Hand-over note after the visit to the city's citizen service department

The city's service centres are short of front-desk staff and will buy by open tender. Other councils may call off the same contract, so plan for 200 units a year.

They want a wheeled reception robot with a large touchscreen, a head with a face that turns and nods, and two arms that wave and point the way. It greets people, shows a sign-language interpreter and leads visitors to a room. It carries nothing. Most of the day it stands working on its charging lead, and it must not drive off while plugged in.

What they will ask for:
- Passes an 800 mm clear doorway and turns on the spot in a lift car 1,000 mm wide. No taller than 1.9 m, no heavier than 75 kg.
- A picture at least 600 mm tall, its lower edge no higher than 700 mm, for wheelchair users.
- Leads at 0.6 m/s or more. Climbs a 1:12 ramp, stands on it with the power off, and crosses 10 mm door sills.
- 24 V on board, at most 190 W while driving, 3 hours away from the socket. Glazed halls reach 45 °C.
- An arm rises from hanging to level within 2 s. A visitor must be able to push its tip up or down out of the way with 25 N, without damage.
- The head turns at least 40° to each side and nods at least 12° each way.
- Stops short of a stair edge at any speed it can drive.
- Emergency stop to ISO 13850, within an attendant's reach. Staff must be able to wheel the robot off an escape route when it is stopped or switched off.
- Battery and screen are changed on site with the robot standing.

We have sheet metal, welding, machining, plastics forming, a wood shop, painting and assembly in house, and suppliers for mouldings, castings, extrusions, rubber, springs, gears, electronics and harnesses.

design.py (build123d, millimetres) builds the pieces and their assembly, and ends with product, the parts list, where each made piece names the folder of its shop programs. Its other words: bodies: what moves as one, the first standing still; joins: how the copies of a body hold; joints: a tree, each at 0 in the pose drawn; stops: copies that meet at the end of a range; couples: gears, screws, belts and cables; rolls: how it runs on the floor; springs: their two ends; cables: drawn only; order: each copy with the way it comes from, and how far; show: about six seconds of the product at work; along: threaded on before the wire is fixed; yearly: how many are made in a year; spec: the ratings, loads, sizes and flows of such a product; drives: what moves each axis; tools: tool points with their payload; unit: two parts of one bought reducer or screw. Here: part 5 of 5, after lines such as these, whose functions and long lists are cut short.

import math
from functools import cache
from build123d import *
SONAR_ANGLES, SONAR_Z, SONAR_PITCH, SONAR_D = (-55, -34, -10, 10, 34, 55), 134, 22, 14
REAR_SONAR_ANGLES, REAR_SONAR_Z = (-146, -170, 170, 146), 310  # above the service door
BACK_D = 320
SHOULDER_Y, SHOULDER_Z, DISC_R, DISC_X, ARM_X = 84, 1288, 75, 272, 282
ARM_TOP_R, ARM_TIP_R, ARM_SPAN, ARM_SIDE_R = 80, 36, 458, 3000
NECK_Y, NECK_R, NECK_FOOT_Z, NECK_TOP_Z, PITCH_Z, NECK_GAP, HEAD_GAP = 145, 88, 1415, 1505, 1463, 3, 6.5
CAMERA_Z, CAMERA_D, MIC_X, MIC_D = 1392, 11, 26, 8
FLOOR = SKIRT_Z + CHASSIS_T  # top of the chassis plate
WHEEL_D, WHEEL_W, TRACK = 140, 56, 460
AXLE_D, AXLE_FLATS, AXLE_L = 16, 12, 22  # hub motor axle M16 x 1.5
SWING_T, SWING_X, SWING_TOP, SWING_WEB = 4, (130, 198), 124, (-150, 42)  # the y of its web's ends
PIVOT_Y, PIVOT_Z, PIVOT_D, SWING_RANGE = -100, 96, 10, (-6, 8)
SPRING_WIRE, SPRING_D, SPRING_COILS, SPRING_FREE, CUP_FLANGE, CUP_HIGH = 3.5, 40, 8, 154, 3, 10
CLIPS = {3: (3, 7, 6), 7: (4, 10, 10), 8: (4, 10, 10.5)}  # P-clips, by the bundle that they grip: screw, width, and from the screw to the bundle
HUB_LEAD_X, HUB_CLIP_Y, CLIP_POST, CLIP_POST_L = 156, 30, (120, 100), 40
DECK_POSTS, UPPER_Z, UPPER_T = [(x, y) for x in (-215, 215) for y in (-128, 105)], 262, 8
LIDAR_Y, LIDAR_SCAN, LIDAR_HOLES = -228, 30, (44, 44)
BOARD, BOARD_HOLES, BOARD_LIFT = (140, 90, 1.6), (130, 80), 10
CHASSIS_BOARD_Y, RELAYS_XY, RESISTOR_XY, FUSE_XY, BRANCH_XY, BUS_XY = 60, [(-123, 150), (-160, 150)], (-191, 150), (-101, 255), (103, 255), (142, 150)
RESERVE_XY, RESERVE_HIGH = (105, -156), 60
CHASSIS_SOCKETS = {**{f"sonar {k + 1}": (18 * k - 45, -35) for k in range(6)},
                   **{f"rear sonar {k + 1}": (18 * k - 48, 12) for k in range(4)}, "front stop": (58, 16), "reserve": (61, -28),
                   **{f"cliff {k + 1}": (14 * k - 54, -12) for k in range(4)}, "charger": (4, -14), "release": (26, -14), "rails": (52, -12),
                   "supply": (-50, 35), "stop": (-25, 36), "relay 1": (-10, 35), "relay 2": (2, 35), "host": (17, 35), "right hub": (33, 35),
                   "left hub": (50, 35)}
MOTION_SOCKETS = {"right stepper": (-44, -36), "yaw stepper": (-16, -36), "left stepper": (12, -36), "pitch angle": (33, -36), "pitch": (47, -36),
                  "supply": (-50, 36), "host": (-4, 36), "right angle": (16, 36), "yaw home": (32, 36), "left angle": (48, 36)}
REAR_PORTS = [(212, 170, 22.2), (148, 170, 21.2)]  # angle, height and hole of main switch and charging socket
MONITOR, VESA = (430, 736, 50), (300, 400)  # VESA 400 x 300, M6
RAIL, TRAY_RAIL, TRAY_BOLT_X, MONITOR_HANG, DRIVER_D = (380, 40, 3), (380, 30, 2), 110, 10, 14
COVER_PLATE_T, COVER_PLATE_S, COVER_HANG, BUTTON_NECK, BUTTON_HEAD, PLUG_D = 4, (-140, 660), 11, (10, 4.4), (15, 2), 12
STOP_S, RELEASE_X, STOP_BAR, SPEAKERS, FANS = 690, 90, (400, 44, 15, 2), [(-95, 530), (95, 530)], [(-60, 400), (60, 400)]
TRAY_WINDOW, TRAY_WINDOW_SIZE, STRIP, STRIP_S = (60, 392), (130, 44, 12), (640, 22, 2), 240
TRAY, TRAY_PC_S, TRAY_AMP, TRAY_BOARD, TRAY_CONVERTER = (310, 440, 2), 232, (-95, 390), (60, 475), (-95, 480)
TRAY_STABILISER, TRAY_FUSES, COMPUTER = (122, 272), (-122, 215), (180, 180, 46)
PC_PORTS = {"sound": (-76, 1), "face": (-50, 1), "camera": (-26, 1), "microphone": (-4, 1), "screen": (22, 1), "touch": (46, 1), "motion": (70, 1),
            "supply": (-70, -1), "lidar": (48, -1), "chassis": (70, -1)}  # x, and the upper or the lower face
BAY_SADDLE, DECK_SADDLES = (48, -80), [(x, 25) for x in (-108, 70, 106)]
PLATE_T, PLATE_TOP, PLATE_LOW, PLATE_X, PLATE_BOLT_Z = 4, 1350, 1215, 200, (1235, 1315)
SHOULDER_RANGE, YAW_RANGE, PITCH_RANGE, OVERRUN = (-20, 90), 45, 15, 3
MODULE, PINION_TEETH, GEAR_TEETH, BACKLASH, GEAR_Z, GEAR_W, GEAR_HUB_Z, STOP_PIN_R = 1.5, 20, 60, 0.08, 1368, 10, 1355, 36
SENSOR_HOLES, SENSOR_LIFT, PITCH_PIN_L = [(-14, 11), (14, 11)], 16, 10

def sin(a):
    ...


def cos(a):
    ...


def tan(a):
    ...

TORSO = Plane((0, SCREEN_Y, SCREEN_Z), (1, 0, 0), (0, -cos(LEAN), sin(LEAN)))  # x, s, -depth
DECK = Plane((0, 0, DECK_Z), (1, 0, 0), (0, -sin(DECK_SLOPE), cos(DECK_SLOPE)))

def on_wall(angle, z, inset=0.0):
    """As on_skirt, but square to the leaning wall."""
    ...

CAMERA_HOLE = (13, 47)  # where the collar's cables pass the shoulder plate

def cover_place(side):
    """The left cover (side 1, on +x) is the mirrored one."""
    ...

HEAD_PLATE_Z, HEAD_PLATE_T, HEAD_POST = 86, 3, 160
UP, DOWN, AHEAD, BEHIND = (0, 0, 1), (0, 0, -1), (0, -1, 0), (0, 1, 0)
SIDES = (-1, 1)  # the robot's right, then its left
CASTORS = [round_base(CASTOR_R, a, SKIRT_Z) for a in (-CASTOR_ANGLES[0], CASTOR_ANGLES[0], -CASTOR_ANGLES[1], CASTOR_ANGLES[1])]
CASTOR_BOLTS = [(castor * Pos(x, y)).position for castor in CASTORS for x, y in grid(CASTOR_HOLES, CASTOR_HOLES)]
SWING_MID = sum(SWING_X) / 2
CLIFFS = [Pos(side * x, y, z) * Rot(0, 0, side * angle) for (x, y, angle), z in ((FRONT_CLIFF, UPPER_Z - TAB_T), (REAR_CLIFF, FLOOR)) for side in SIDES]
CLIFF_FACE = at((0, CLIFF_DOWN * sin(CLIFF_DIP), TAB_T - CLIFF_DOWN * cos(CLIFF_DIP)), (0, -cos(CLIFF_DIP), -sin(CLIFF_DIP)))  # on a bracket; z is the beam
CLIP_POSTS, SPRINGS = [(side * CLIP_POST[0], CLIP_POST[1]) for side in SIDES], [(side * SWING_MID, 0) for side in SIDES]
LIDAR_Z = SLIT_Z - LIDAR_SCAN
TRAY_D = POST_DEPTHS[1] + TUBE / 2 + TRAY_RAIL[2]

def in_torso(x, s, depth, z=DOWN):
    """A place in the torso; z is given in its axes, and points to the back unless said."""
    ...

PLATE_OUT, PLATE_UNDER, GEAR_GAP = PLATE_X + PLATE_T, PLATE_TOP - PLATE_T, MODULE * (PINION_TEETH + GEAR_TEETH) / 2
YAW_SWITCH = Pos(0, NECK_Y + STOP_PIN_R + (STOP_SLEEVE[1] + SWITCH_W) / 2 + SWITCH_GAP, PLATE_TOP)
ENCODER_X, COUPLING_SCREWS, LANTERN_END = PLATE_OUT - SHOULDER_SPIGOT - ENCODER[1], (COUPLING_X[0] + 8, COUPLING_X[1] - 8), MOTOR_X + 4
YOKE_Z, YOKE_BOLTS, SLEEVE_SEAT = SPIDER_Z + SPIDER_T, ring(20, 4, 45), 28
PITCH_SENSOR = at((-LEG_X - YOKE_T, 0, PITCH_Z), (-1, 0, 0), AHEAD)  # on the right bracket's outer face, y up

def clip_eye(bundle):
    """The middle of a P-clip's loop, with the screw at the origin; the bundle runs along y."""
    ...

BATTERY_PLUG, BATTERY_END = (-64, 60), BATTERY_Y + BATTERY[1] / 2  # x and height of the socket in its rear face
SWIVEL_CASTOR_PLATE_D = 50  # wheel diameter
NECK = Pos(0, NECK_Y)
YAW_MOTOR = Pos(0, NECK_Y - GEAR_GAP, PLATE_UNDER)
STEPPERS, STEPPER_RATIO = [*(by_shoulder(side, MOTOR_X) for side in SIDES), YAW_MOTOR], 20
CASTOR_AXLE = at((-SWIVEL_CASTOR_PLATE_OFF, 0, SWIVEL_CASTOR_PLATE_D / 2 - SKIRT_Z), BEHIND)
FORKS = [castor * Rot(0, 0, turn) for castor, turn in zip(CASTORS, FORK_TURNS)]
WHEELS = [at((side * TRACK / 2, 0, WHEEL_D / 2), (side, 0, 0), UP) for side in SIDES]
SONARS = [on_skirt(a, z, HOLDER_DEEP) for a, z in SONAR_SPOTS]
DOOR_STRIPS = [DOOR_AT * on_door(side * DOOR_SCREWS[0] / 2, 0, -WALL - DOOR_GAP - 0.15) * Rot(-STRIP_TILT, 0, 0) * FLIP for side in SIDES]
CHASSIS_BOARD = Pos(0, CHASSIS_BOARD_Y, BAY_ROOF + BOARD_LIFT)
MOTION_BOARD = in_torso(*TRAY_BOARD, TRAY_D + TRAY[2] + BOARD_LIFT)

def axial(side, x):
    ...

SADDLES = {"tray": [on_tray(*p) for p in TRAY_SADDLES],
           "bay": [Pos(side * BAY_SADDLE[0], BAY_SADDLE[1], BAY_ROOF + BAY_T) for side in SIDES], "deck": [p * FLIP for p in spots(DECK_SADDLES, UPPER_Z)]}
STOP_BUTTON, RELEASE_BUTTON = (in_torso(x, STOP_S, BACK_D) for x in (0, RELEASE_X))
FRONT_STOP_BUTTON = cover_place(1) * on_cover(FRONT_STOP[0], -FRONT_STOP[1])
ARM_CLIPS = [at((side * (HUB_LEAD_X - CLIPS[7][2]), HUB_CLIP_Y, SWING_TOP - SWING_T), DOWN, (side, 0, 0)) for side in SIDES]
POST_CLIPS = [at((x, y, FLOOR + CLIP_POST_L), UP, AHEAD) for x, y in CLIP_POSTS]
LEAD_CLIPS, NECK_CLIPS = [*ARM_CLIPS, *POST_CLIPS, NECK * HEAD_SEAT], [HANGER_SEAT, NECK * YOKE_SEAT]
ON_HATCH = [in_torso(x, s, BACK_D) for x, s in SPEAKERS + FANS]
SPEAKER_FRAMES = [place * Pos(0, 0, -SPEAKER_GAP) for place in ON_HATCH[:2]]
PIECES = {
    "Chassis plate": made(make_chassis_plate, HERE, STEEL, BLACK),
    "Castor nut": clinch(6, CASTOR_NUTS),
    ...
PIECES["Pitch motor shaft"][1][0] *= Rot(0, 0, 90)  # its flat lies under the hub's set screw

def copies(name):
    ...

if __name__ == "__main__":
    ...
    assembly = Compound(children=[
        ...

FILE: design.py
        *copies("Head bracket"),  # Head bracket
        *copies("Head bracket nut"),  # Head bracket nut
        *copies("Pitch bush"),  # Pitch bush
        *copies("Friction washer"),  # Friction washer
        *copies("Thrust washer"),  # Thrust washer
        *copies("Spring seat"),  # Spring seat
        *copies("Disc spring"),  # Disc spring
        *copies("Clutch cap"),  # Clutch cap
        *copies("Clutch screw, thread lock"),  # Clutch screw, thread lock
        *copies("Pitch pin"),  # Pitch pin
        *copies("Pitch stop pin"),  # Pitch stop pin
        *copies("Pitch pin nut"),  # Pitch pin nut
        *copies("Pitch stop nut"),  # Pitch stop nut
        *copies("Pitch magnet"),  # Pitch magnet
        *copies("Sensor standoff"),  # Sensor standoff
        *copies("Pitch sensor"),  # Pitch sensor
        *copies("Sensor lead clip"),  # Sensor lead clip
        *copies("Sensor screw"),  # Sensor screw
        *copies("Neck cover"),  # Neck cover
        *copies("Neck cover screw, nylon patch"),  # Neck cover screw, nylon patch
        *copies("Head plate"),  # Head plate
        *copies("Face display"),  # Face display
        *copies("Face screw"),  # Face screw
        *copies("Head plate screw"),  # Head plate screw
        *copies("Head front"),  # Head front
        *copies("Head insert"),  # Head insert
        *copies("Head post"),  # Head post
        *copies("Head back"),  # Head back
        *copies("Head screw"),  # Head screw
        *copies("Torso back"),  # Torso back
        *copies("Stop bar"),  # Stop bar
        *copies("Stop plate"),  # Stop plate
        *copies("Stop button"),  # Stop button
        *copies("Stop button head"),  # Stop button head
        *copies("Stop button nut"),  # Stop button nut
        *copies("Stop button contacts"),  # Stop button contacts
        *copies("Brake release switch"),  # Brake release switch
        *copies("Brake release nut"),  # Brake release nut
        *copies("Back screw, nylon patch"),  # Back screw, nylon patch
        *copies("Service hatch"),  # Service hatch
        *copies("Speaker frame"),  # Speaker frame
        *copies("Speaker magnet"),  # Speaker magnet
        *copies("Speaker cone"),  # Speaker cone
        *copies("Speaker terminals"),  # Speaker terminals
        *copies("Speaker spacer"),  # Speaker spacer
        *copies("Speaker gasket"),  # Speaker gasket
        *copies("Speaker screw"),  # Speaker screw
        *copies("Speaker nut"),  # Speaker nut
        *copies("Fan"),  # Fan
        *copies("Fan screw"),  # Fan screw
    ])


# ---------------------------------------------------------------- the product
def every(*pieces):
    return [f"{name}-{k + 1}" for name in pieces for k in range(len(PIECES[name][1]))]


def share(k, parts, *pieces):
    """The k-th of so many equal shares of each piece's copies."""
    return [copy for name in pieces for copy in every(name)[k * len(every(name)) // parts:(k + 1) * len(every(name)) // parts]]


def place_of(copy):
    name, _, number = copy.rpartition("-")
    return PIECES[name][1][int(number) - 1]


def xyz(v):
    return [round(c, 4) + 0.0 for c in v]


def way(place, direction=UP):
    return xyz((place * Pos(*direction)).position - place.position)


def put(names, direction=UP, travel=30):
    return {"put": [names] if isinstance(names, str) else names, "from": xyz(direction), "travel": travel}


def drive_in(names, travel=25, direction=UP):
    """Each copy comes down its own axis; those that lie alike go in one step."""
    ways = {}
    for copy in names:
        ways.setdefault(tuple(way(place_of(copy), direction)), []).append(copy)
    return [put(group, direction, travel) for direction, group in ways.items()]


def first(*names):
    return {"put": list(names)}


def group(name, steps, direction=UP, travel=30, path=None):
    return [{"group": name, "steps": steps}, {"put": ["@" + name], "path": [xyz(p) for p in path]} if path else put("@" + name, direction, travel)]


def pairs(these, those, how):
    """Each of these joins its share of those."""
    return [[a, those[k * len(those) // len(these)], how] for k, a in enumerate(these)]


FRONT, BACK, ALONG = TORSO.z_dir, -TORSO.z_dir, TORSO.y_dir
HANDS = ("right", "left")
STEPPED = ("right shoulder", "left shoulder", "yaw pinion")  # the joints that a stepper turns
POSTS, REAR = every("Frame post"), every("Rear post")
STATORS, ROTORS = (every(f"Brake stepper {part}", f"Stepper {part}") for part in ("stator", "rotor"))
SADDLES_ON = {name: [copy for copy in every("Cable saddle") if place_of(copy) in places] for name, places in SADDLES.items()}


def with_nuts(copy, nuts, direction=UP):
    """Clinch nuts are pressed in on the bench, before their piece is bolted or welded."""
    return group(copy.lower(), [first(copy), *drive_in(nuts, 10)], direction, 15)


def castor_steps(k):
    return [put(share(k, 4, "Castor plate", "Castor fork", "Castor wheel"), DOWN, 20),
            *({"put": [screw], "path": [[0, 0, -11], xyz(bolt - CASTORS[k].position), [0, 0, -70]]}
              for screw, bolt in zip(share(k, 4, "Castor screw"), CASTOR_BOLTS[4 * k:]))]


def cup_steps(k):
    return [*drive_in(share(k, 4, "Spring cup"), 10), *drive_in(share(k, 4, "Cup screw, thread lock"), 20)]


def clip_steps(k):
    return [*drive_in([every("Lead clip", "Neck lead clip")[k]], 6), *drive_in([every("Clip screw, nylon patch")[k]], 10)]


def cliff_steps(k, direction):
    one = lambda name: share(k, 4, name)
    bench = [first(*one("Cliff bracket")), *drive_in(one("Cliff bracket nut"), 3), *drive_in(one("Cliff sensor"), 10), *drive_in(one("Cliff sensor screw"), 10)]
    return [*group(f"cliff sensor {k + 1}", bench, direction, 30), *drive_in(one("Cliff bracket screw"), 10)]


def drive_steps(k):
    side, hand, one = SIDES[k], HANDS[k], lambda *names: share(k, 2, *names)
    bench = [first(f"Swing arm {hand}-1"), *drive_in(one("Pivot bush"), 10), *cup_steps(k), *clip_steps(k),
             put(one("Hub motor stator", "Hub motor rotor", "Hub motor tyre"), (side, 0, 0), 25), *drive_in(one("Axle nut"), 25)]
    return [*group(f"{hand} drive", bench, UP, 150), *drive_in(one("Pivot pin"), 85), put(one("Pivot clip"), UP, 20)]


def geared_stepper(k, direction, travel):
    one, behind = lambda *names: share(k, 3, *names), way(STEPPERS[k], DOWN)
    bench = [first(STATORS[k], ROTORS[k]), put(one("Gearbox case", "Gearbox sun", "Gearbox shaft"), way(STEPPERS[k]), 30),
             put(one("Stepper screw"), behind, 50)]
    return [*group(f"geared stepper {k + 1}", bench, direction, travel), *drive_in(one("Gearbox screw, thread lock"), 12)]


def shoulder_steps(k):
    side, hand, one = SIDES[k], HANDS[k], lambda *names: share(k, 2, *names)
    out, back = Vector(side, 0, 0), Vector(-side, 0, 0)
    motor = [first(*one("Motor lantern")), *geared_stepper(k, back, 35), put(one("Slip coupling"), out, 60), *drive_in(one("Coupling set screw")[:1], 25)]
    inboard, outboard = zip(one("Shoulder bearing outer"), one("Shoulder bearing inner"))
    bench = [first(*one("Shoulder housing")), *group(f"{hand} shoulder shaft", [first(*one("Shoulder shaft")), put(list(outboard), back, 95)], back, 95),
             put(one("Shoulder spacer"), back, 85), put(list(inboard), back, 50), put(one("Shoulder bore clip"), back, 40),
             put(one("Shoulder shaft clip"), back, 40), put(one("Drive key"), DOWN, 10),
             put(one("Shoulder encoder", "Shoulder encoder hub"), back, 35), *drive_in(one("Encoder screw"), 20)]
    return [*group(f"{hand} shoulder motor", motor, DOWN, 120), *group(f"{hand} shoulder", bench, out, 45), *drive_in(one("Shoulder housing screw"), 18),
            *drive_in(one("Coupling set screw")[1:], 25)]


FRONT_STOP_STEPS = [*drive_in(["Stop plate-1"], 40, DOWN), *drive_in(share(1, 2, "Stop button", "Stop button head"), 60),
                    *drive_in(["Stop button nut-2"], 30, DOWN), *drive_in(["Stop button contacts-2"], 50, DOWN)]


def cover_steps(k):
    hand, out = HANDS[k], way(cover_place(SIDES[k]))
    return [*group(f"{hand} side cover", [first(f"Cover plate-{k + 1}"), put(f"Side cover {hand}-1", out, 10), *(FRONT_STOP_STEPS if k else [])],
                   path=[ALONG * COVER_HANG, Vector(out) * 70]),
            *drive_in(share(k, 2, "Cover screw, nylon patch"), 55), *drive_in(share(k, 2, "Cover plug"), 12)]


def arm_steps(k):
    out, one = (SIDES[k], 0, 0), lambda name: share(k, 2, name)
    return [put(one("Shoulder disc"), out, 30), put(one("Disc washer"), out, 5), *drive_in(one("Disc screw, thread lock"), 12),
            *group(f"{HANDS[k]} arm", [first(*one("Arm plate")), put(one("Arm shell"), out, 10)], out, 20), *drive_in(one("Arm washer"), 70),
            *drive_in(one("Arm screw, nylon patch"), 70), put(one("Arm panel"), out, 10)]


def sonar_steps(k):
    one = lambda name: share(k, len(SONARS), name)
    return [*drive_in(one("Sonar holder"), 20, DOWN), *drive_in(one("Ultrasonic sensor"), 20, DOWN),
            {"put": one("Sonar screw"), "path": [way(SONARS[k], (0, 0, -30)), [0, 0, -120]]}]


def door_strip_steps(k):
    bench = [first(f"Door strip-{k + 1}"), *drive_in(share(k, 2, "Door insert"), 10)]
    return group(f"door strip {k + 1}", bench, path=[way(DOOR_STRIPS[k], (0, 0, 50)), (0, 0, -200)])


FRAME_STEPS = [first("Foot plate-1"), put(POSTS + REAR, UP, 10), put(every("Frame rail"), FRONT, 10),
               *(step for k in range(2) for step in with_nuts(f"Tray rail-{k + 1}", share(k, 2, "Rail nut"), BACK)),
               *drive_in(every("Flank stud", "Lock stud", "Back stud", "Top stud"), 30), *drive_in(every("Rivet nut"), 15)]
BAY_STEPS = [first("Battery bay-1"), *drive_in(every("Bay nut"), 5), put(every("Bay standoff"), DOWN, 12), put(SADDLES_ON["bay"], UP, 10),
             *drive_in(every("Bay lining"), 10)]
SHELL_STEPS = [first("Base shell-1"), put("Slot liner-1", BEHIND, 60), put(every("Deck rib"), -DECK.z_dir, 20),
               *drive_in(every("Shell block"), 30, (-1, 0, 0)), *drive_in(every("Shell block insert"), 10),
               *(step for k in range(len(SONARS)) for step in sonar_steps(k)), *drive_in(every("Main switch", "Charging socket"), 25),
               *drive_in(every("Main switch nut", "Charging socket nut"), 25),
               *(step for k in range(2) for step in door_strip_steps(k)), put("Foot strip-1", DECK.z_dir, 10)]
DECK_STEPS = [first("Upper deck-1"), put(SADDLES_ON["deck"], DOWN, 10), *cup_steps(2), *cup_steps(3), *cliff_steps(0, DOWN), *cliff_steps(1, DOWN)]
TRAY_STEPS = [first("Equipment tray-1"), *drive_in(every("Tray nut"), 5),
              put(every("Edge trim", "Computer", "Converter", "Amplifier", "Stabiliser", "Tray fuses") + SADDLES_ON["tray"], BACK, 10),
              *drive_in(every("Computer screw", "Module screw"), 10),
              *drive_in(every("Board standoff"), 10), put("Motion board-1", BACK, 10), *drive_in(share(1, 2, "Board screw"), 8)]
SLEEVE_STEPS = [first("Neck sleeve-1"), put("Gear key-1", (1, 0, 0), 10), put("Yaw gear-1", DOWN, 80), *drive_in(every("Gear set screw"), 10),
                put("Stop sleeve-3", DOWN, 10), put("Stop screw-3", DOWN, 25)]
PLATE_STEPS = [first("Shoulder plate-1"), *drive_in(every("Buffer nut", "Grommet"), 10), *shoulder_steps(0), *shoulder_steps(1),
               *group("neck bearing", [first("Neck housing-1"), put(share(0, 2, "Neck bearing outer", "Neck bearing inner"), UP, 15)], DOWN, 20),
               *drive_in(every("Neck housing screw"), 12), put(every("Stop sleeve")[:2]), put(every("Stop rubber")), put(every("Stop screw")[:2]),
               put("Home switch-1"), *drive_in(every("Home switch screw"), 18),
               *geared_stepper(2, DOWN, 120), put("Yaw pinion-1", UP, 20), *drive_in(every("Pinion set screw"), 10),
               *group("neck sleeve", SLEEVE_STEPS, UP, 80), put(share(1, 2, "Neck bearing outer", "Neck bearing inner"), DOWN, 15), put("Sleeve clip-1", DOWN, 10),
               *with_nuts("Lead hanger-1", ["Clip nut-1"], DOWN), *drive_in(every("Hanger screw"), 10), *clip_steps(5)]
CLUTCH = every("Thrust washer", "Spring seat", "Disc spring", "Clutch cap", "Clutch screw, thread lock")
NECK_STEPS = [put("Neck spider-1", UP, 10), put("Neck yoke-1", UP, 10), *with_nuts("Yoke lead bracket-1", ["Clip nut-2"]),
              *drive_in(every("Yoke screw", "Cheek screw"), 22),
              {"put": every("Pitch motor", "Pitch motor shaft"), "path": [[-20, 0, 0], [0, 0, 80]]}, *drive_in(every("Pitch motor screw, thread lock"), 12),
              put("Pitch hub-1", (1, 0, 0), 15), *drive_in(every("Hub set screw"), 15), put("Friction washer-1", (1, 0, 0), 15),
              *group("left head bracket", [first("Head bracket-2"), *drive_in(share(1, 2, "Head bracket nut"), 5)], (1, 0, 0), 50),
              *(put(name, (1, 0, 0), 12) for name in CLUTCH),
              *group("right head bracket", [first("Head bracket-1"), *drive_in(share(0, 2, "Head bracket nut"), 5), *drive_in(every("Pitch bush"), 8)],
                     (-1, 0, 0), 50),
              *drive_in(every("Pitch pin", "Pitch stop pin"), 25), *drive_in(every("Pitch pin nut", "Pitch stop nut"), 12),
              *drive_in(every("Pitch magnet", "Sensor standoff"), 10), *drive_in(every("Pitch sensor"), 10), *drive_in(every("Sensor lead clip"), 6),
              *drive_in(every("Sensor screw"), 10), *clip_steps(6), put("Neck cover-1", UP, 170), *drive_in(every("Neck cover screw, nylon patch"), 12)]
HEAD_STEPS = [*group("face", [first("Head plate-1"), put("Clip nut-3", UP, 5), put("Face display-1", AHEAD, 10), *drive_in(every("Face screw"), 8),
                              *clip_steps(4)], UP, 20),
              *drive_in(every("Head plate screw"), 10),
              *group("head front", [first("Head front-1"), *drive_in(every("Head insert"), 10)], AHEAD, 110), *drive_in(every("Head post"), 12),
              put("Head back-1", BEHIND, 110), *drive_in(every("Head screw"), 45)]
HATCH_STEPS = [first("Service hatch-1"), *drive_in(every("Speaker screw"), 15), put(every("Speaker spacer", "Speaker gasket", "Fan"), FRONT, 15),
               put(every("Speaker frame", "Speaker magnet", "Speaker cone", "Speaker terminals"), FRONT, 15), *drive_in(every("Fan screw"), 15),
               *drive_in(every("Speaker nut"), 40)]

BACK_STEPS = [first("Torso back-1"), put("Stop bar-1", FRONT, 20), put(share(0, 2, "Stop button", "Stop button head"), BACK, 50), put("Stop button nut-1", FRONT, 20),
              put("Stop button contacts-1", FRONT, 20), put("Brake release switch-1", BACK, 25), put("Brake release nut-1", FRONT, 25)]
FRONT_SWING = {"at": xyz(in_torso(0, 852, 0).position), "axis": [1, 0, 0], "angle": -5}

# Every set screw, and every screw and nut of the running gear, the drives and the loudspeakers, goes in with medium thread lock.
# Battery and touchscreen go in last, so each is changed with the robot upright, and with collar, neck and head in place.
ORDER = [
    first("Chassis plate-1"), put(every("Castor nut"), UP, 10),
    *(step for k in range(2) for step in with_nuts(f"Pivot bracket-{k + 1}", share(k, 2, "Pivot bracket nut"))), *drive_in(every("Pivot bracket screw"), 20),
    *drive_steps(0), *drive_steps(1), *(step for k in range(4) for step in castor_steps(k)),
    *group("battery bay", BAY_STEPS), *drive_in(every("Bay screw"), 10), put("Chassis board-1"), *drive_in(share(0, 2, "Board screw"), 8),
    put(every("Motor relay", "Main fuse", "Distribution block", "Branch fuses", "Precharge resistor", "Reserve battery", "Clip post")),
    *drive_in(every("Power unit screw"), 10), *clip_steps(2), *clip_steps(3), *cliff_steps(2, UP), *cliff_steps(3, UP),
    *group("lidar", [first("Lidar bracket-1"), put("Lidar-1"), *drive_in(every("Lidar screw"), 10)], DOWN, 190), *drive_in(every("Lidar bracket screw"), 10),
    put(every("Deck post")), *drive_in(share(0, 2, "Deck post screw")), put(every("Wheel spring")), *group("upper deck", DECK_STEPS, UP, 50),
    *drive_in(share(1, 2, "Deck post screw")),
    *group("base shell", SHELL_STEPS, UP, 260), *drive_in(every("Shell screw"), 15),
    *group("frame", FRAME_STEPS, UP, 200), *drive_in(every("Foot screw"), 200),
    *group("shoulder unit", PLATE_STEPS, ALONG, 160), *drive_in(every("Plate shim"), 30, (-1, 0, 0)), *drive_in(every("Shoulder plate screw"), 28),
    *group("equipment tray", TRAY_STEPS, BACK, 120), *drive_in(every("Tray screw"), 10),
    *group("torso back", BACK_STEPS, path=[BACK * 2 + ALONG * 1, BACK * 120 + ALONG * 52]),
    *drive_in(share(1, 2, "Back screw, nylon patch"), 15), *drive_in(every("Collar post"), 70),
    *group("collar", [first("Collar-1"), put(every("Camera", "Microphone"), AHEAD, 40)], UP, 70), *drive_in(every("Collar screw, nylon patch"), 12),
    *NECK_STEPS, *HEAD_STEPS,
    *group("touchscreen", [first(*every("Touchscreen", "Touchscreen glass")), *drive_in(every("Touchscreen screw"), 15)], path=[ALONG * MONITOR_HANG, FRONT * 120]),
    {"group": "torso front", "steps": [first("Torso front-1"), *drive_in(every("Seam strip"), 10, DOWN)]},
    {"put": ["@torso front"], "turn": FRONT_SWING, "path": [xyz(Vector(0, -cos(19), -sin(19)) * 60), [0, -220, 0]]},
    *drive_in(every("Cover button"), 10), *drive_in(every("Flank screw, nylon patch"), 22),
    *drive_in(every("Disc key"), 10, (1, 0, 0)), *cover_steps(0), *cover_steps(1), *arm_steps(0), *arm_steps(1),
    *group("hatch", HATCH_STEPS, BACK, 50), *drive_in(share(0, 2, "Back screw, nylon patch"), 15),
    put("Battery-1", BEHIND, 450), *group("battery stop", [first("Battery stop-1"), put("Battery pad-1", AHEAD, 10)], BEHIND, 200),
    *drive_in(every("Battery stop screw"), 200), put("Base door-1", BEHIND), *drive_in(every("Door screw"), 15),
]

JOINS = [
    *pairs(POSTS + REAR, every("Foot plate"), "weld"),  # MIG fillets in a jig that sets posts and rails, as are the other welds
    *([rail, post, "weld"] for rails, posts in (("Frame rail", POSTS), ("Tray rail", REAR)) for rail in every(rails) for post in posts),
    *pairs(every("Flank stud"), POSTS, "weld"), *pairs(every("Lock stud"), REAR, "weld"),
    *([name, REAR[k % 2], "weld"] for k, name in enumerate(every("Back stud", "Top stud"))),
    *pairs(every("Rivet nut"), [POSTS[0], REAR[0], POSTS[1], REAR[1]], "crimp"),
    *pairs(every("Pivot bush"), every("Swing arm right", "Swing arm left"), "press"), ["Pitch bush-1", "Head bracket-1", "press"],
    *pairs(every("Gearbox sun"), ROTORS, "press"),  # the sun's own collar clamps the motor's shaft
    *pairs(every("Castor nut"), every("Chassis plate"), "press"), *pairs(every("Cliff bracket nut"), every("Cliff bracket"), "press"),
    *pairs(every("Clip nut"), every("Lead hanger", "Yoke lead bracket", "Head plate"), "press"),
    *pairs(every("Pivot bracket nut"), every("Pivot bracket"), "press"), *pairs(every("Bay nut", "Bay standoff"), every("Battery bay"), "press"),
    *pairs(every("Rail nut"), every("Tray rail"), "press"),
    *pairs(every("Tray nut"), every("Equipment tray"), "press"), *pairs(every("Buffer nut"), every("Shoulder plate"), "press"),
    *pairs(every("Head bracket nut"), every("Head bracket"), "press"),
    # knurled inserts are melted in with a hot tip
    *pairs(every("Shell block insert"), every("Shell block"), "press"), *pairs(every("Door insert"), every("Door strip"), "press"),
    *pairs(every("Head insert"), every("Head front"), "press"),
    # the bearings' seats are transition fits, and shoulders, spacers and circlips hold the rings
    *pairs(every("Shoulder bearing outer"), every("Shoulder housing"), "press"), *pairs(every("Shoulder bearing inner"), every("Shoulder shaft"), "press"),
    *pairs(every("Neck bearing outer"), every("Neck housing"), "press"), *pairs(every("Neck bearing inner"), every("Neck sleeve"), "press"),
    # methacrylate, as are the other joints of ABS; shell blocks and sonar holders are bonded in jigs
    *pairs(every("Slot liner", "Deck rib", "Shell block", "Sonar holder", "Door strip"), every("Base shell"), "glue"),
    *pairs(every("Seam strip"), every("Torso front"), "glue"), *pairs(every("Cover plate"), every("Side cover right", "Side cover left"), "glue"),
    *pairs(every("Arm plate"), every("Arm shell"), "glue"), ["Stop bar-1", "Torso back-1", "glue"], ["Stop plate-1", "Side cover left-1", "glue"], ["Pitch magnet-1", "Pitch pin-1", "glue"],
    *pairs(every("Arm panel"), every("Arm shell"), "glue"),  # the panel sits on removable tape, over the arm's screws
    *pairs(every("Camera", "Microphone"), every("Collar"), "glue"), *pairs(every("Stop rubber"), every("Stop sleeve")[:2], "glue"),
    # self-adhesive
    ["Battery pad-1", "Battery stop-1", "glue"], *pairs(every("Bay lining"), every("Battery bay"), "glue"),
    *pairs(every("Speaker gasket"), every("Service hatch"), "glue"), ["Foot strip-1", "Base shell-1", "glue"],
    *([saddle, f"{piece}-1", "glue"] for saddles, piece in zip(SADDLES_ON.values(), ("Equipment tray", "Battery bay", "Upper deck"))
      for saddle in saddles),
    *pairs(every("Cover plug"), every("Side cover right", "Side cover left"), "snap"),
    ["Grommet-1", "Shoulder plate-1", "snap"], ["Edge trim-1", "Equipment tray-1", "snap"],
    *pairs(every("Pivot clip"), every("Pivot pin"), "snap"), *pairs(every("Shoulder shaft clip"), every("Shoulder shaft"), "snap"),
    *pairs(every("Shoulder bore clip"), every("Shoulder housing"), "snap"),
    ["Sleeve clip-1", "Neck sleeve-1", "snap"],
]

BODIES = {
    "base": ["Chassis plate-1"],
    **{f"{hand} swing arm": [f"Swing arm {hand}-1", *share(k, 2, "Pivot bush", "Hub motor stator", "Axle nut"), *share(k, 4, "Spring cup", "Cup screw, thread lock"),
                             f"Lead clip-{k + 1}", f"Clip screw, nylon patch-{k + 1}"] for k, hand in enumerate(HANDS)},
    **{f"{hand} wheel": share(k, 2, "Hub motor rotor", "Hub motor tyre") for k, hand in enumerate(HANDS)},
    **{f"castor fork {k + 1}": share(k, 4, "Castor fork") for k in range(4)},
    **{f"castor wheel {k + 1}": share(k, 4, "Castor wheel") for k in range(4)},
    **{f"{hand} arm": [f"Gearbox shaft-{k + 1}",
                       *share(k, 2, "Shoulder shaft", "Shoulder bearing inner", "Shoulder shaft clip", "Drive key", "Shoulder encoder hub", "Slip coupling",
                              "Coupling set screw", "Disc key", "Shoulder disc", "Disc washer", "Disc screw, thread lock", "Arm plate", "Arm shell", "Arm washer",
                              "Arm screw, nylon patch", "Arm panel")] for k, hand in enumerate(HANDS)},
    **{f"{joint} rotor": [ROTORS[k], f"Gearbox sun-{k + 1}"] for k, joint in enumerate(STEPPED)},
    "yaw pinion": ["Gearbox shaft-3", *every("Yaw pinion", "Pinion set screw")],
    "neck": ["Stop sleeve-3", "Stop screw-3", "Yoke lead bracket-1", "Clip nut-2", "Neck lead clip-2", "Clip screw, nylon patch-7",
             *every("Neck sleeve", "Neck bearing inner", "Sleeve clip", "Yaw gear", "Gear key", "Gear set screw", "Neck spider", "Neck yoke", "Yoke screw",
                    "Cheek screw", "Pitch motor", "Pitch motor screw, thread lock", "Pitch pin", "Pitch stop pin", "Pitch pin nut", "Pitch stop nut",
                    "Pitch magnet", "Neck cover", "Neck cover screw, nylon patch")],
    "head": CLUTCH + every("Pitch motor shaft", "Pitch hub", "Hub set screw", "Friction washer", "Head bracket", "Head bracket nut", "Pitch bush",
                           "Sensor standoff", "Pitch sensor", "Sensor screw", "Head plate", "Face display", "Face screw", "Head plate screw", "Head front",
                           "Head insert", "Head post", "Head back", "Head screw", "Sensor lead clip") + ["Clip nut-3", "Lead clip-5", "Clip screw, nylon patch-5"],
    "stop button head": ["Stop button head-1"],
    "front stop button head": ["Stop button head-2"],
}


def hinge(name, on, moves, point, axis, **words):
    return {"name": name, "type": "hinge", "on": on, "moves": moves, "at": xyz(point), "axis": xyz(axis), **words}

JOINTS = [
    # the floor sets each swing arm against its spring; its heels meet the chassis at the ends of its travel
    *(hinge(f"{hand} suspension", "base", f"{hand} swing arm", (side * SWING_MID, PIVOT_Y, PIVOT_Z), (1, 0, 0), range=list(SWING_RANGE))
      for side, hand in zip(SIDES, HANDS)),
    *(hinge(f"{hand} wheel", f"{hand} swing arm", f"{hand} wheel", wheel.position, (1, 0, 0)) for wheel, hand in zip(WHEELS, HANDS)),
    *(hinge(f"castor swivel {k + 1}", "base", f"castor fork {k + 1}", fork.position, UP) for k, fork in enumerate(FORKS)),
    *(hinge(f"castor wheel {k + 1}", f"castor fork {k + 1}", f"castor wheel {k + 1}", (fork * CASTOR_AXLE).position, way(fork * CASTOR_AXLE))
      for k, fork in enumerate(FORKS)),
    *(hinge(f"{hand} shoulder", "base", f"{hand} arm", (side * 230, SHOULDER_Y, SHOULDER_Z), (-1, 0, 0), range=list(SHOULDER_RANGE))
      for side, hand in zip(SIDES, HANDS)),
    hinge("neck yaw", "base", "neck", (0, NECK_Y, PLATE_UNDER), UP, range=[-YAW_RANGE, YAW_RANGE]),
    hinge("yaw pinion", "base", "yaw pinion", YAW_MOTOR.position, UP),
    *(hinge(f"{joint} rotor", "base", f"{joint} rotor", motor.position, axis) for joint, motor, axis in zip(STEPPED, STEPPERS, ((-1, 0, 0), (-1, 0, 0), UP))),
    hinge("neck pitch", "neck", "head", (0, NECK_Y, PITCH_Z), (1, 0, 0), range=[-PITCH_RANGE, PITCH_RANGE]),
    {"name": "stop button", "type": "slide", "on": "base", "moves": "stop button head", "at": xyz(STOP_BUTTON.position), "axis": xyz(FRONT), "range": [0, 5]},
    {"name": "front stop button", "type": "slide", "on": "base", "moves": "front stop button head", "at": xyz(FRONT_STOP_BUTTON.position),
     "axis": way(FRONT_STOP_BUTTON, DOWN), "range": [0, 5]},
]


# ---------------------------------------------------------------- cables
# Rails
#   24 V pack     battery 30 Ah, 80 A peak, through the 60 A fuse. A 12 A charger feeds it through the SP21 socket and a 15 A fuse: 6.6 A run the standing
#                 robot and 5.4 A fill the pack, or all 12 A in 2.5 h. The plug's third pin tells the chassis board, whose diodes then hold relay 2 and the
#                 wheel brakes off: on its lead the robot works, but can't drive
#   24 V motors   60 A fuse > relay 1 (80 A) > distribution block; 3 A through a 5 A fuse for the motion board and the shoulder brakes
#   24 V wheels   relay 1 > relay 2 (80 A) > distribution block, a 15 A fuse for each hub motor; 16 A rated, 44 A peak.
#                 22 ohm across relay 2 charge the hub drivers before it closes. Each relay's coil runs through its own NC contacts of both stop buttons, and
#                 the chassis board reads both rails, so it finds a welded contact and then closes neither. The wheel brakes hang on relay 2's loop:
#                 without power they stop the robot from full speed in 0.2 m, and hold it with 86 N against the 53 N of a 1:12 ramp
#   24 V release  60 A fuse > 2 A fuse > diode in the wire > brake release switch, ahead of the main switch; 0.6 A. While it is held, its NC contacts open both relay loops and
#                 part the brake coils from them, and its NO contacts put the coils across the pack. So the robot is wheeled with its drives dead, also
#                 when it is stopped or switched off, its controller has failed, or it has shut down with the last 15% of the pack in reserve.
#                 With the pack empty or out, the reserve battery feeds the switch; it charges from the same wire, and the diode keeps it from other loads
#   24 V logic    60 A fuse > 15 A fuse > main switch (16 A) > distribution block; 6 A for stabiliser, converter and chassis board, each behind its fuse
#   24 V screen   stabiliser, 3 A; 2.3 A for the touchscreen, whatever the pack's charge
#   12 V          converter, 10 A > tray fuses: 5 A computer, 3 A amplifier, 2 A face display, 1 A fans
#   5 V           a 0.5 A regulator on each board; the computer's USB ports for lidar, camera and microphone
# Drivers and inputs
#   hub motors and their encoders    built-in drivers, 22 A peak each: two wires of 1.5 mm2 from the block, through the axle
#   wheel brakes                     0.3 A each, a MOSFET of the chassis board: with RS-485 in a 5-core cable through the axle
#   shoulder and yaw steppers        three A4988 with heat sinks on the motion board, 1.4 A at most: a 4-core cable for the yaw, 6 cores for a shoulder
#   shoulder brakes                  0.2 A each, a MOSFET of the motion board; 0.25 N m before the 20:1 gearbox hold 5 against the arm's 1.4
#   pitch motor                      DRV8871 on the motion board: a 2-core cable through the neck sleeve
#   shoulder and pitch sensors       analogue inputs of the motion board, a 3-core cable each; they read the limb itself, beyond coupling or clutch
#   yaw home switch                  input of the motion board: a 3-core cable
#   ten ultrasonic sensors           trigger and echo pins of the chassis board: a 4-core cable each;  four cliff sensors: its inputs, a 3-core cable each
#   stop button, two relays          two coil loops and MOSFETs of the chassis board, which also reads the loop: 4 cores to each button, 2 to each relay
#   brake release switch             plain tracks of the chassis board: a 7-core cable, and a wire from its fuse
#   reserve battery                  plain tracks of the chassis board to that cable, and an input for its fault signal: a 3-core cable
#   lidar, camera, microphone        computer, USB;  touchscreen and face display: computer, HDMI;  both boards: computer, RS-485
#   fans: tray fuses, two wires each;  speakers: amplifier, 2-core cables with slack for lifting the hatch off
# The face display takes micro-HDMI, whose plug of 12 x 8 passes the neck sleeve ahead of the other leads. Fixed leads cross above the battery's way out.
# On each board, plugs of one series and pin count have one pin-out: JST VH for the supply and the reserve battery, JST PH for host and charger pilot, Micro-Fit for stop button,
# rails and home switch, JST XH for the rest.
# Leads end in keyed plugs (XT90 at the battery) and have slack for lowering the lidar; neither is drawn
def cable(d, colour, *corners):
    """A cable laid over corners, each rounded to four diameters; a body's name hands the corners after it to that body."""
    body, route = "base", []
    for corner in corners:
        if isinstance(corner, str):
            body = corner
        else:
            route.append((body, Vector(corner)))
    ways = [(b - a).normalized() for (_, a), (_, b) in zip(route, route[1:])]
    through = [(*route[0], ways[0])]
    for (body, corner), before, after in zip(route[1:], ways, ways[1:]):
        lead = 4 * d * tan(before.get_angle(after) / 2)
        through += [(body, corner - before * lead, before), (body, corner + after * lead, after)] if lead > 1 else [(body, corner, after)]
    through.append((*route[-1], ways[-1]))
    return {"d": d, "finish": f"{colour} rubber", "through": [[body, xyz(point), xyz(direction)] for body, point, direction in through]}


def spot(place, x=0.0, y=0.0, z=0.0):
    return (place * Pos(x, y, z)).position


def inside(x, s, depth):
    return in_torso(x, s, depth).position


def rise(point, z):
    return Vector(point.X, point.Y, z)


def from_above(point, z):
    return [rise(point, z), point]


def chassis_plug(name, z):
    return from_above(spot(CHASSIS_BOARD, *CHASSIS_SOCKETS[name], BOARD[2]), z)


def motion_plug(name, lift=36):
    return [spot(MOTION_BOARD, *MOTION_SOCKETS[name], z) for z in (BOARD[2], lift)]


def block_lead(k, z):
    """Out of one of the distribution block's terminals, up to z."""
    return from_above(Vector(BUS_XY[0] - 30 + 10 * (k // 2), BUS_XY[1] + (10 if k % 2 else -10), FLOOR + 28), z)[::-1]


def bridge(start, end, z):
    """From one upright terminal to another."""
    return [start, rise(start, z), rise(end, z), end]


def riser(x, z, depth=246):
    """Through a saddle under the upper deck and the windows of deck and foot plate, and up the torso."""
    return [(x, 50, z), (x, -40, z), inside(x, -220, 185), inside(x, 40, depth)]


def eye(clip, bundle):
    return (clip * clip_eye(bundle)).position


def hub_lead(k, across, up, top):
    """Out of the axle and up inside the swing arm to its clip; a free bow, high over the chassis, to the clip on the post; then up.
    across, up: its place in the bundle."""
    side, axle, arm, post = SIDES[k], WHEEL_D / 2 + up, eye(ARM_CLIPS[k], 7), eye(POST_CLIPS[k], 7)
    rises, runs = side * (HUB_LEAD_X + up), side * (HUB_LEAD_X - across)
    turns = (side * (CLIP_POST[0] - 24 + up), post.Y - across)
    return [f"{HANDS[k]} swing arm", (side * (SWING_X[1] - AXLE_L), across, axle), (rises, across, axle), (runs, across, arm.Z + up), (runs, arm.Y + 8, arm.Z + up),
            "base", (runs, turns[1], post.Z + up), (*turns, post.Z + up), (*turns, top)]


def cliff_lead(k):
    """Out of the sensor's upper edge, and on to the chassis board."""
    start, bend = (spot(CLIFFS[k] * CLIFF_FACE, 0, y, 4) for y in (5, 22))
    if k < 2:
        return [start, bend, *front_lead(Vector(bend.X * 0.8, bend.Y, 0), f"cliff {k + 1}", -7, 196, bend.Z)]
    return [start, bend, rise(bend, 222), *chassis_plug(f"cliff {k + 1}", 222)]


def front_lead(start, name, lane, z, over=None):
    """From a sensor in the base's front, through a saddle on the battery bay, to the chassis board."""
    x = math.copysign(BAY_SADDLE[0] + lane, start.X)
    return [rise(start, over or z), (x, BAY_SADDLE[1] - 40, z), (x, BAY_SADDLE[1] + 30, z), *chassis_plug(name, z)]


def port(name, out=0.0):
    """A socket of the computer, or the place so far before it."""
    x, end = PC_PORTS[name]
    return inside(x, TRAY_PC_S + end * (COMPUTER[1] / 2 + out), PORT_D)


def up_the_neck(x, y):
    """Through the hanger's clip, the sleeve's bore and the yoke's clip; x, y: its place in the bundle."""
    low, high = (eye(clip, 8) + Vector(x, y) for clip in NECK_CLIPS)
    bore = Vector(x - 2, NECK_Y + y + 1.5)
    return [rise(low, low.Z - 35), rise(low, low.Z + 17), rise(bore, 1294), "neck", rise(bore, YOKE_Z + 8), rise(high, high.Z - 14), rise(high, high.Z + 7)]


def to_the_face(x, y, up, z):
    """From its place in the yoke's clip, a slack bow to the head's clip, and on to its plug at z."""
    yoke, head = eye(NECK_CLIPS[1], 8) + Vector(x, y), eye(LEAD_CLIPS[4], 7) + Vector(0, 0, up)
    return [rise(yoke, 1510), "head", (head.X, yoke.Y + 10, head.Z), head + Vector(0, -16, 0), (head.X, FACE_BACK + 14, z), (head.X, FACE_BACK, z)]


def by_sensor(x, y, z):
    return spot(NECK * PITCH_SENSOR, x, y, SENSOR_LIFT + z)


PLUS, MINUS = (Vector(BATTERY_PLUG[0] + x, BATTERY_END + 16, FLOOR + BATTERY_PLUG[1]) for x in (-5, 5))
FUSE_IN, FUSE_OUT, FUSE_TAP = (Vector(FUSE_XY[0] + x, FUSE_XY[1] + y, FLOOR + 22) for x, y in ((0, -12), (-5, 8), (5, 12)))
BRANCH_IN, BRANCH_LOGIC, BRANCH_CHARGE, BRANCH_RELEASE = (Vector(BRANCH_XY[0] + x, BRANCH_XY[1] + y, FLOOR + 28) for x, y in ((-5, -10), (-10, 8), (10, 8), (8, -10)))
RELAY_IN, RELAY_OUT, RELAY_COIL = ([Vector(x + a, y + b, FLOOR + 40) for x, y in RELAYS_XY] for a, b in ((-9, 11), (9, -11), (9, 11)))
RESISTOR_ENDS = [Vector(RESISTOR_XY[0], RESISTOR_XY[1] + y, FLOOR + 16) for y in (-16, 16)]
SWITCH_AT, SOCKET_AT = (on_wall(angle, z) for angle, z, _ in REAR_PORTS)
PORT_D = TRAY_D + TRAY[2] + COMPUTER[2] / 2
CONVERTER_LOW, FUSES_LOW, FUSES_TOP = TRAY_CONVERTER[1] - 37, TRAY_FUSES[1] - 34, TRAY_FUSES[1] + 34
STABILISER_LOW, STABILISER_TOP = TRAY_STABILISER[1] - 34, TRAY_STABILISER[1] + 34
FACE_BACK, YOKE_EYE = NECK_Y - HEAD_PLATE_Z, eye(NECK_CLIPS[1], 8)
SENSOR_EYE = (SENSOR_HOLES[1][1] + CLIPS[3][2], 1.6 + clip_eye(3).position.Z)

CABLES = [
    # supply
    cable(6, "red", PLUS, PLUS + Vector(0, 45, 0), *from_above(FUSE_IN, PLUS.Z)),
    cable(6, "black", *block_lead(1, MINUS.Z), (MINUS.X, MINUS.Y + 55, MINUS.Z), MINUS),
    cable(6, "red", *bridge(FUSE_OUT, RELAY_IN[0], 150)),
    cable(5, "red", *bridge(FUSE_TAP, BRANCH_IN, 172)),
    cable(6, "red", *bridge(RELAY_OUT[0], RELAY_IN[1], 142)),
    cable(4, "red", *block_lead(3, 196), *from_above(RELAY_OUT[0], 196)),
    cable(6, "red", *block_lead(5, 204), *from_above(RELAY_OUT[1], 204)),
    *(cable(2.5, "red", *bridge(end, terminal, 130)) for end, terminal in zip(RESISTOR_ENDS, (RELAY_IN[1], RELAY_OUT[1]))),
    cable(3.5, "red", *from_above(BRANCH_LOGIC, 178)[::-1], (-100, 205, 178), spot(SWITCH_AT, 5, 0, -60), spot(SWITCH_AT, 5, 0, -21)),
    cable(3.5, "red", *block_lead(7, 186), (-100, 190, 186), spot(SWITCH_AT, -5, 0, -60), spot(SWITCH_AT, -5, 0, -21)),
    cable(3.5, "red", spot(SOCKET_AT, 0, 4, -15), spot(SOCKET_AT, 0, 4, -45), *from_above(BRANCH_CHARGE, 174)),
    cable(3.5, "black", spot(SOCKET_AT, 3.5, -2, -15), spot(SOCKET_AT, 3.5, -2, -45), *block_lead(9, 168)[::-1]),
    cable(2, "grey", spot(SOCKET_AT, -3.5, -2, -15), spot(SOCKET_AT, -3.5, -2, -45), (100, 120, 212), *chassis_plug("charger", 212)),
    cable(4, "black", *block_lead(0, 208), *chassis_plug("supply", 208)),
    cable(3, "grey", *block_lead(2, 200), *chassis_plug("rails", 200)),
    cable(5, "black", *block_lead(11, 240), (-112, 125, 240), *riser(-112, 240), inside(-112, CONVERTER_LOW, 246)),
    cable(4, "black", *block_lead(13, 232), (-104, 118, 232), *riser(-104, 232, 254), inside(-108, 290, 254), inside(-108, 345, 254),
          *motion_plug("supply")[::-1]),
    cable(5, "black", *block_lead(12, 228), *riser(100, 228, 234), inside(TRAY_STABILISER[0], 130, 234), inside(TRAY_STABILISER[0], STABILISER_LOW, 234)),
    cable(5, "black", inside(110, STABILISER_TOP, 234), inside(110, TRAY_WINDOW[1], 234), inside(110, TRAY_WINDOW[1], MONITOR[2])),
    # base
    *(cable(2.6, colour, *hub_lead(k, 1.3 * (2 * j - 1), 1.6, top + 3 * j), *block_lead(4 + 4 * k + 2 * j, top + 3 * j)[::-1])
      for k, top in enumerate((216, 150)) for j, colour in enumerate(("red", "black"))),
    *(cable(4, "grey", *hub_lead(k, 0, -1.4, 204), *chassis_plug(f"{hand} hub", 204)) for k, hand in enumerate(HANDS)),
    *(cable(3, "grey", spot(sonar, 0, 0, -9), spot(sonar, 0, 0, -36), *front_lead(spot(sonar, 0, 0, -36), f"sonar {k + 1}", abs(angle) / 5 - 4, 192))
      for k, (sonar, angle) in enumerate(zip(SONARS, SONAR_ANGLES))),
    *(cable(3, "grey", spot(sonar, 0, 0, -9), spot(sonar, 0, 0, -36), *chassis_plug(f"rear sonar {k + 1}", REAR_SONAR_Z))
      for k, sonar in enumerate(SONARS[len(SONAR_ANGLES):])),  # down through the upper deck's rear window
    cable(3, "grey", Vector(*RESERVE_XY, FLOOR + RESERVE_HIGH), *front_lead(Vector(*RESERVE_XY, 0), "reserve", 8, 186)),
    cable(4, "red", *chassis_plug("front stop", 232)[::-1], *riser(62, 232)[:3], inside(62, -150, 120), inside(219, -40, 107),
          spot(FRONT_STOP_BUTTON, 5, -55, -39), spot(FRONT_STOP_BUTTON, 5, -13, -39)),
    *(cable(3, "grey", *cliff_lead(k)) for k in range(4)),
    *(cable(3, "grey", *from_above(coil, 198)[::-1], *chassis_plug(f"relay {k + 1}", 198)) for k, coil in enumerate(RELAY_COIL)),
    cable(4, "red", *chassis_plug("stop", 240)[::-1], (112, 95, 240), *riser(112, 240), inside(132, 130, 252), inside(132, 330, 252),
          inside(145, STOP_S - 55, 262), inside(5, STOP_S - 55, BACK_D - 39), inside(5, STOP_S - 13, BACK_D - 39)),
    *(cable(d, colour, *start, (x, 110, 250), *riser(x, 250, 255), inside(x + 18, 130, 255), inside(x + 18, 330, 255), inside(x + 24, STOP_S - 70, 258),
            spot(RELEASE_BUTTON, pin, 0, -62), spot(RELEASE_BUTTON, pin, 0, -21))
      for d, colour, start, x, pin in ((5, "grey", chassis_plug("release", 250)[::-1], 105, 3), (2, "red", from_above(BRANCH_RELEASE, 250)[::-1], 100, -4))),
    cable(4, "grey", *chassis_plug("host", 232)[::-1], (70, 95, 232), *riser(70, 232, PORT_D), port("chassis")),
    cable(4, "black", (0, LIDAR_Y + 35, LIDAR_Z + 10), (0, -150, LIDAR_Z + 10), *riser(PC_PORTS["lidar"][0], 225, PORT_D)[1:], port("lidar")),
    # torso
    cable(4, "black", inside(-124, CONVERTER_LOW, 246), inside(-124, 345, 246), inside(-124, 315, 232), inside(-124, FUSES_TOP, 232)),
    cable(4, "black", inside(-112, FUSES_LOW, 232), inside(-112, 100, 232), port("supply", 42), port("supply")),
    cable(3, "black", inside(-114, FUSES_TOP, 230), inside(-114, TRAY_AMP[1] - 24, 230)),
    cable(3, "grey", port("sound"), port("sound", 28), inside(PC_PORTS["sound"][0], TRAY_AMP[1] - 24, 233)),
    *(cable(d, "black", port(name), inside(PC_PORTS[name][0], TRAY_WINDOW[1], PORT_D), inside(PC_PORTS[name][0], TRAY_WINDOW[1], MONITOR[2]))
      for d, name in ((6, "screen"), (4, "touch"))),
    cable(4, "grey", *motion_plug("host"), port("motion", 50), port("motion")),
    *(cable(3, "red", inside(-92 + 6 * side, TRAY_AMP[1], 239), inside(-92 + 6 * side, TRAY_AMP[1], 274), inside(side * 150, 450, 278),
            inside(side * 150, 600, 284), spot(frame, 0, -70, -21.2), spot(frame, 0, -32, -21.2)) for side, frame in zip(SIDES, SPEAKER_FRAMES)),
    *(cable(1.6, colour, inside(-130 + dx, TRAY_FUSES[1] + 5 * side, 241), inside(-130 + dx, TRAY_FUSES[1] + 5 * side, 284), spot(fan, -20 * side + dx, 90, -8),
            spot(fan, -20 * side + dx, 40, -8)) for side, fan in zip(SIDES, ON_HATCH[2:]) for dx, colour in ((-1, "red"), (1, "black"))),
    # shoulders, collar and neck
    *(cable(d, "grey", *motion_plug(name), inside(x, 600, 255), (x, SHOULDER_Y, 1215), (x, SHOULDER_Y, z)) for d, name, x, z in
      ((5, "right stepper", -72, SHOULDER_Z - 21), (4, "yaw stepper", 0, PLATE_UNDER - 82), (5, "left stepper", 72, SHOULDER_Z - 21))),
    *(cable(3, "grey", *motion_plug(f"{hand} angle", 42), inside(side * 135, 610, 250), *(spot(axial(side, ENCODER_X + 3), x) for x in (55, 17)))
      for side, hand in zip(SIDES, HANDS)),
    cable(3, "grey", *motion_plug("yaw home", 42), inside(100, 600, 262), spot(YAW_SWITCH, 45, 3, -50), spot(YAW_SWITCH, 45, 3, 6), spot(YAW_SWITCH, 13, 3, 6)),
    *(cable(3, "black", port(name), port(name, 45), inside(lane, 410, PORT_D), inside(lane, 600, PORT_D), (13 + (x - 13) / 3, CAMERA_HOLE[1], 1230),
            (13 + (x - 13) / 3, CAMERA_HOLE[1], PLATE_TOP + 8), (x, 54, CAMERA_Z), (x, 39, CAMERA_Z))
      for name, lane, x in (("camera", -32, 0), ("microphone", -20, MIC_X))),
    cable(3, "grey", *motion_plug("pitch"), inside(80, 590, 258), *up_the_neck(2.5, 0), rise(YOKE_EYE + Vector(2.5, 0), 1502), (-10, NECK_Y, 1530),
          (-10, NECK_Y, 1559), (7.5, NECK_Y, 1559)),
    cable(3, "grey", *motion_plug("pitch angle"), inside(70, 590, 258), *up_the_neck(0.5, -2.4), rise(YOKE_EYE + Vector(0.5, -2.4), 1506), (-30, NECK_Y - 32, 1492),
          "head", by_sensor(32, *SENSOR_EYE), by_sensor(0, *SENSOR_EYE), by_sensor(-14, 22.5, 2), by_sensor(-31, 22.5, 1), by_sensor(-31, -2, 4), by_sensor(-18, -2, 4)),
    cable(4, "black", port("face"), inside(PC_PORTS["face"][0], 560, PORT_D), *up_the_neck(-2, 0), *to_the_face(-2, 0, -1.5, 1535)),
    cable(3, "black", inside(-118, TRAY_FUSES[1], 241), inside(-118, TRAY_FUSES[1], 256), inside(-118, 560, 256), *up_the_neck(0.5, 2.4),
          *to_the_face(0.5, 2.4, 2, 1548)),
]

TO_TRAIL = [round(Plane(fork).x_dir.get_signed_angle(Vector(AHEAD), Vector(UP))) for fork in FORKS]  # each castor swings behind its pivot

product = {
    "name": "Wheeled reception robot with touchscreen",
    "yearly": 200,
    "pieces": {name: words if "bought" in words else {"folder": name.lower().replace(" ", "_"), **words} for name, (_, _, words) in PIECES.items()},
    "bodies": BODIES,
    "joins": JOINS,
    "joints": JOINTS,
    "stops": [{"joint": f"{hand} suspension", "at": end, "between": [f"Swing arm {hand}-1", "Chassis plate-1"]} for hand in HANDS for end in SWING_RANGE],
    "springs": [{"copy": spring, "from": [f"{hand} swing arm", [x, y, SWING_TOP + CUP_FLANGE]], "to": ["base", [x, y, UPPER_Z - CUP_FLANGE]]}
                for spring, hand, (x, y) in zip(every("Wheel spring"), HANDS, SPRINGS)],
    "couples": [{"follows": "yaw pinion", "drive": "neck yaw", "ratio": -GEAR_TEETH / PINION_TEETH, "between": ["Yaw pinion-1", "Yaw gear-1"]},  # spur teeth, greased
                *({"follows": f"{joint} rotor", "drive": joint, "ratio": STEPPER_RATIO, "between": share(k, 3, "Gearbox sun", "Gearbox shaft"), "unit": True}
                  for k, joint in enumerate(STEPPED))],
    "drives": [
        *({"joint": f"{hand} wheel", "by": share(k, 2, "Hub motor stator", "Hub motor rotor"), "rated": 8.5, "peak": 25.5,
           "speed": round(math.degrees(700 / (WHEEL_D / 2))), "brake": True} for k, hand in enumerate(HANDS)),  # 0.7 m/s
        *({"joint": f"{hand} shoulder", "by": [STATORS[k], ROTORS[k]], "rated": 4, "peak": 6, "speed": 60, "brake": True}
          for k, hand in enumerate(HANDS)),  # driver at 1.4 A
        {"joint": "neck yaw", "by": [STATORS[2], ROTORS[2]], "rated": 2, "peak": 4, "speed": 60},  # driver at 0.35 A
        {"joint": "neck pitch", "by": ["Pitch motor-1", "Pitch motor shaft-1"], "rated": 2, "peak": 3.5, "speed": 30},  # its worm locks itself
    ],
    "tools": [{"on": f"Arm shell-{k + 1}", "at": [side * (ARM_X + 18), SHOULDER_Y, SHOULDER_Z - ARM_SPAN - ARM_TIP_R + 2], "payload_kg": 0}
              for k, side in enumerate(SIDES)],
    "rolls": {"along": [0, -1, 0], "wheels": [[f"{hand} wheel", f"Hub motor tyre-{k + 1}"] for k, hand in enumerate(HANDS)]},
    "cables": CABLES,
    "order": ORDER,
    "show": [
        {"move": {"roll": 70, **{f"castor swivel {k + 1}": turn for k, turn in enumerate(TO_TRAIL)}}, "seconds": 0.5},
        {"move": {"roll": 450, **{f"castor wheel {k + 1}": round(math.degrees(380 / (SWIVEL_CASTOR_PLATE_D / 2))) for k in range(4)}}, "seconds": 1.1},
        {"move": {"neck yaw": -35, "right shoulder": 85, "neck pitch": -8}, "seconds": 1.5},
        {"move": {"right shoulder": 55}, "seconds": 0.6},
        {"move": {"right shoulder": 0, "left shoulder": 80, "neck yaw": 40, "neck pitch": 0}, "seconds": 1.5},
        {"move": {"neck pitch": 14}, "seconds": 0.6},
        {"move": {"neck pitch": 0, "neck yaw": 0, "left shoulder": 0}, "seconds": 1.4},
    ],
    "spec": {"grams": 58000, "volts": 24, "watts": 190, "run_hours": 3, "ambient": 45},
}
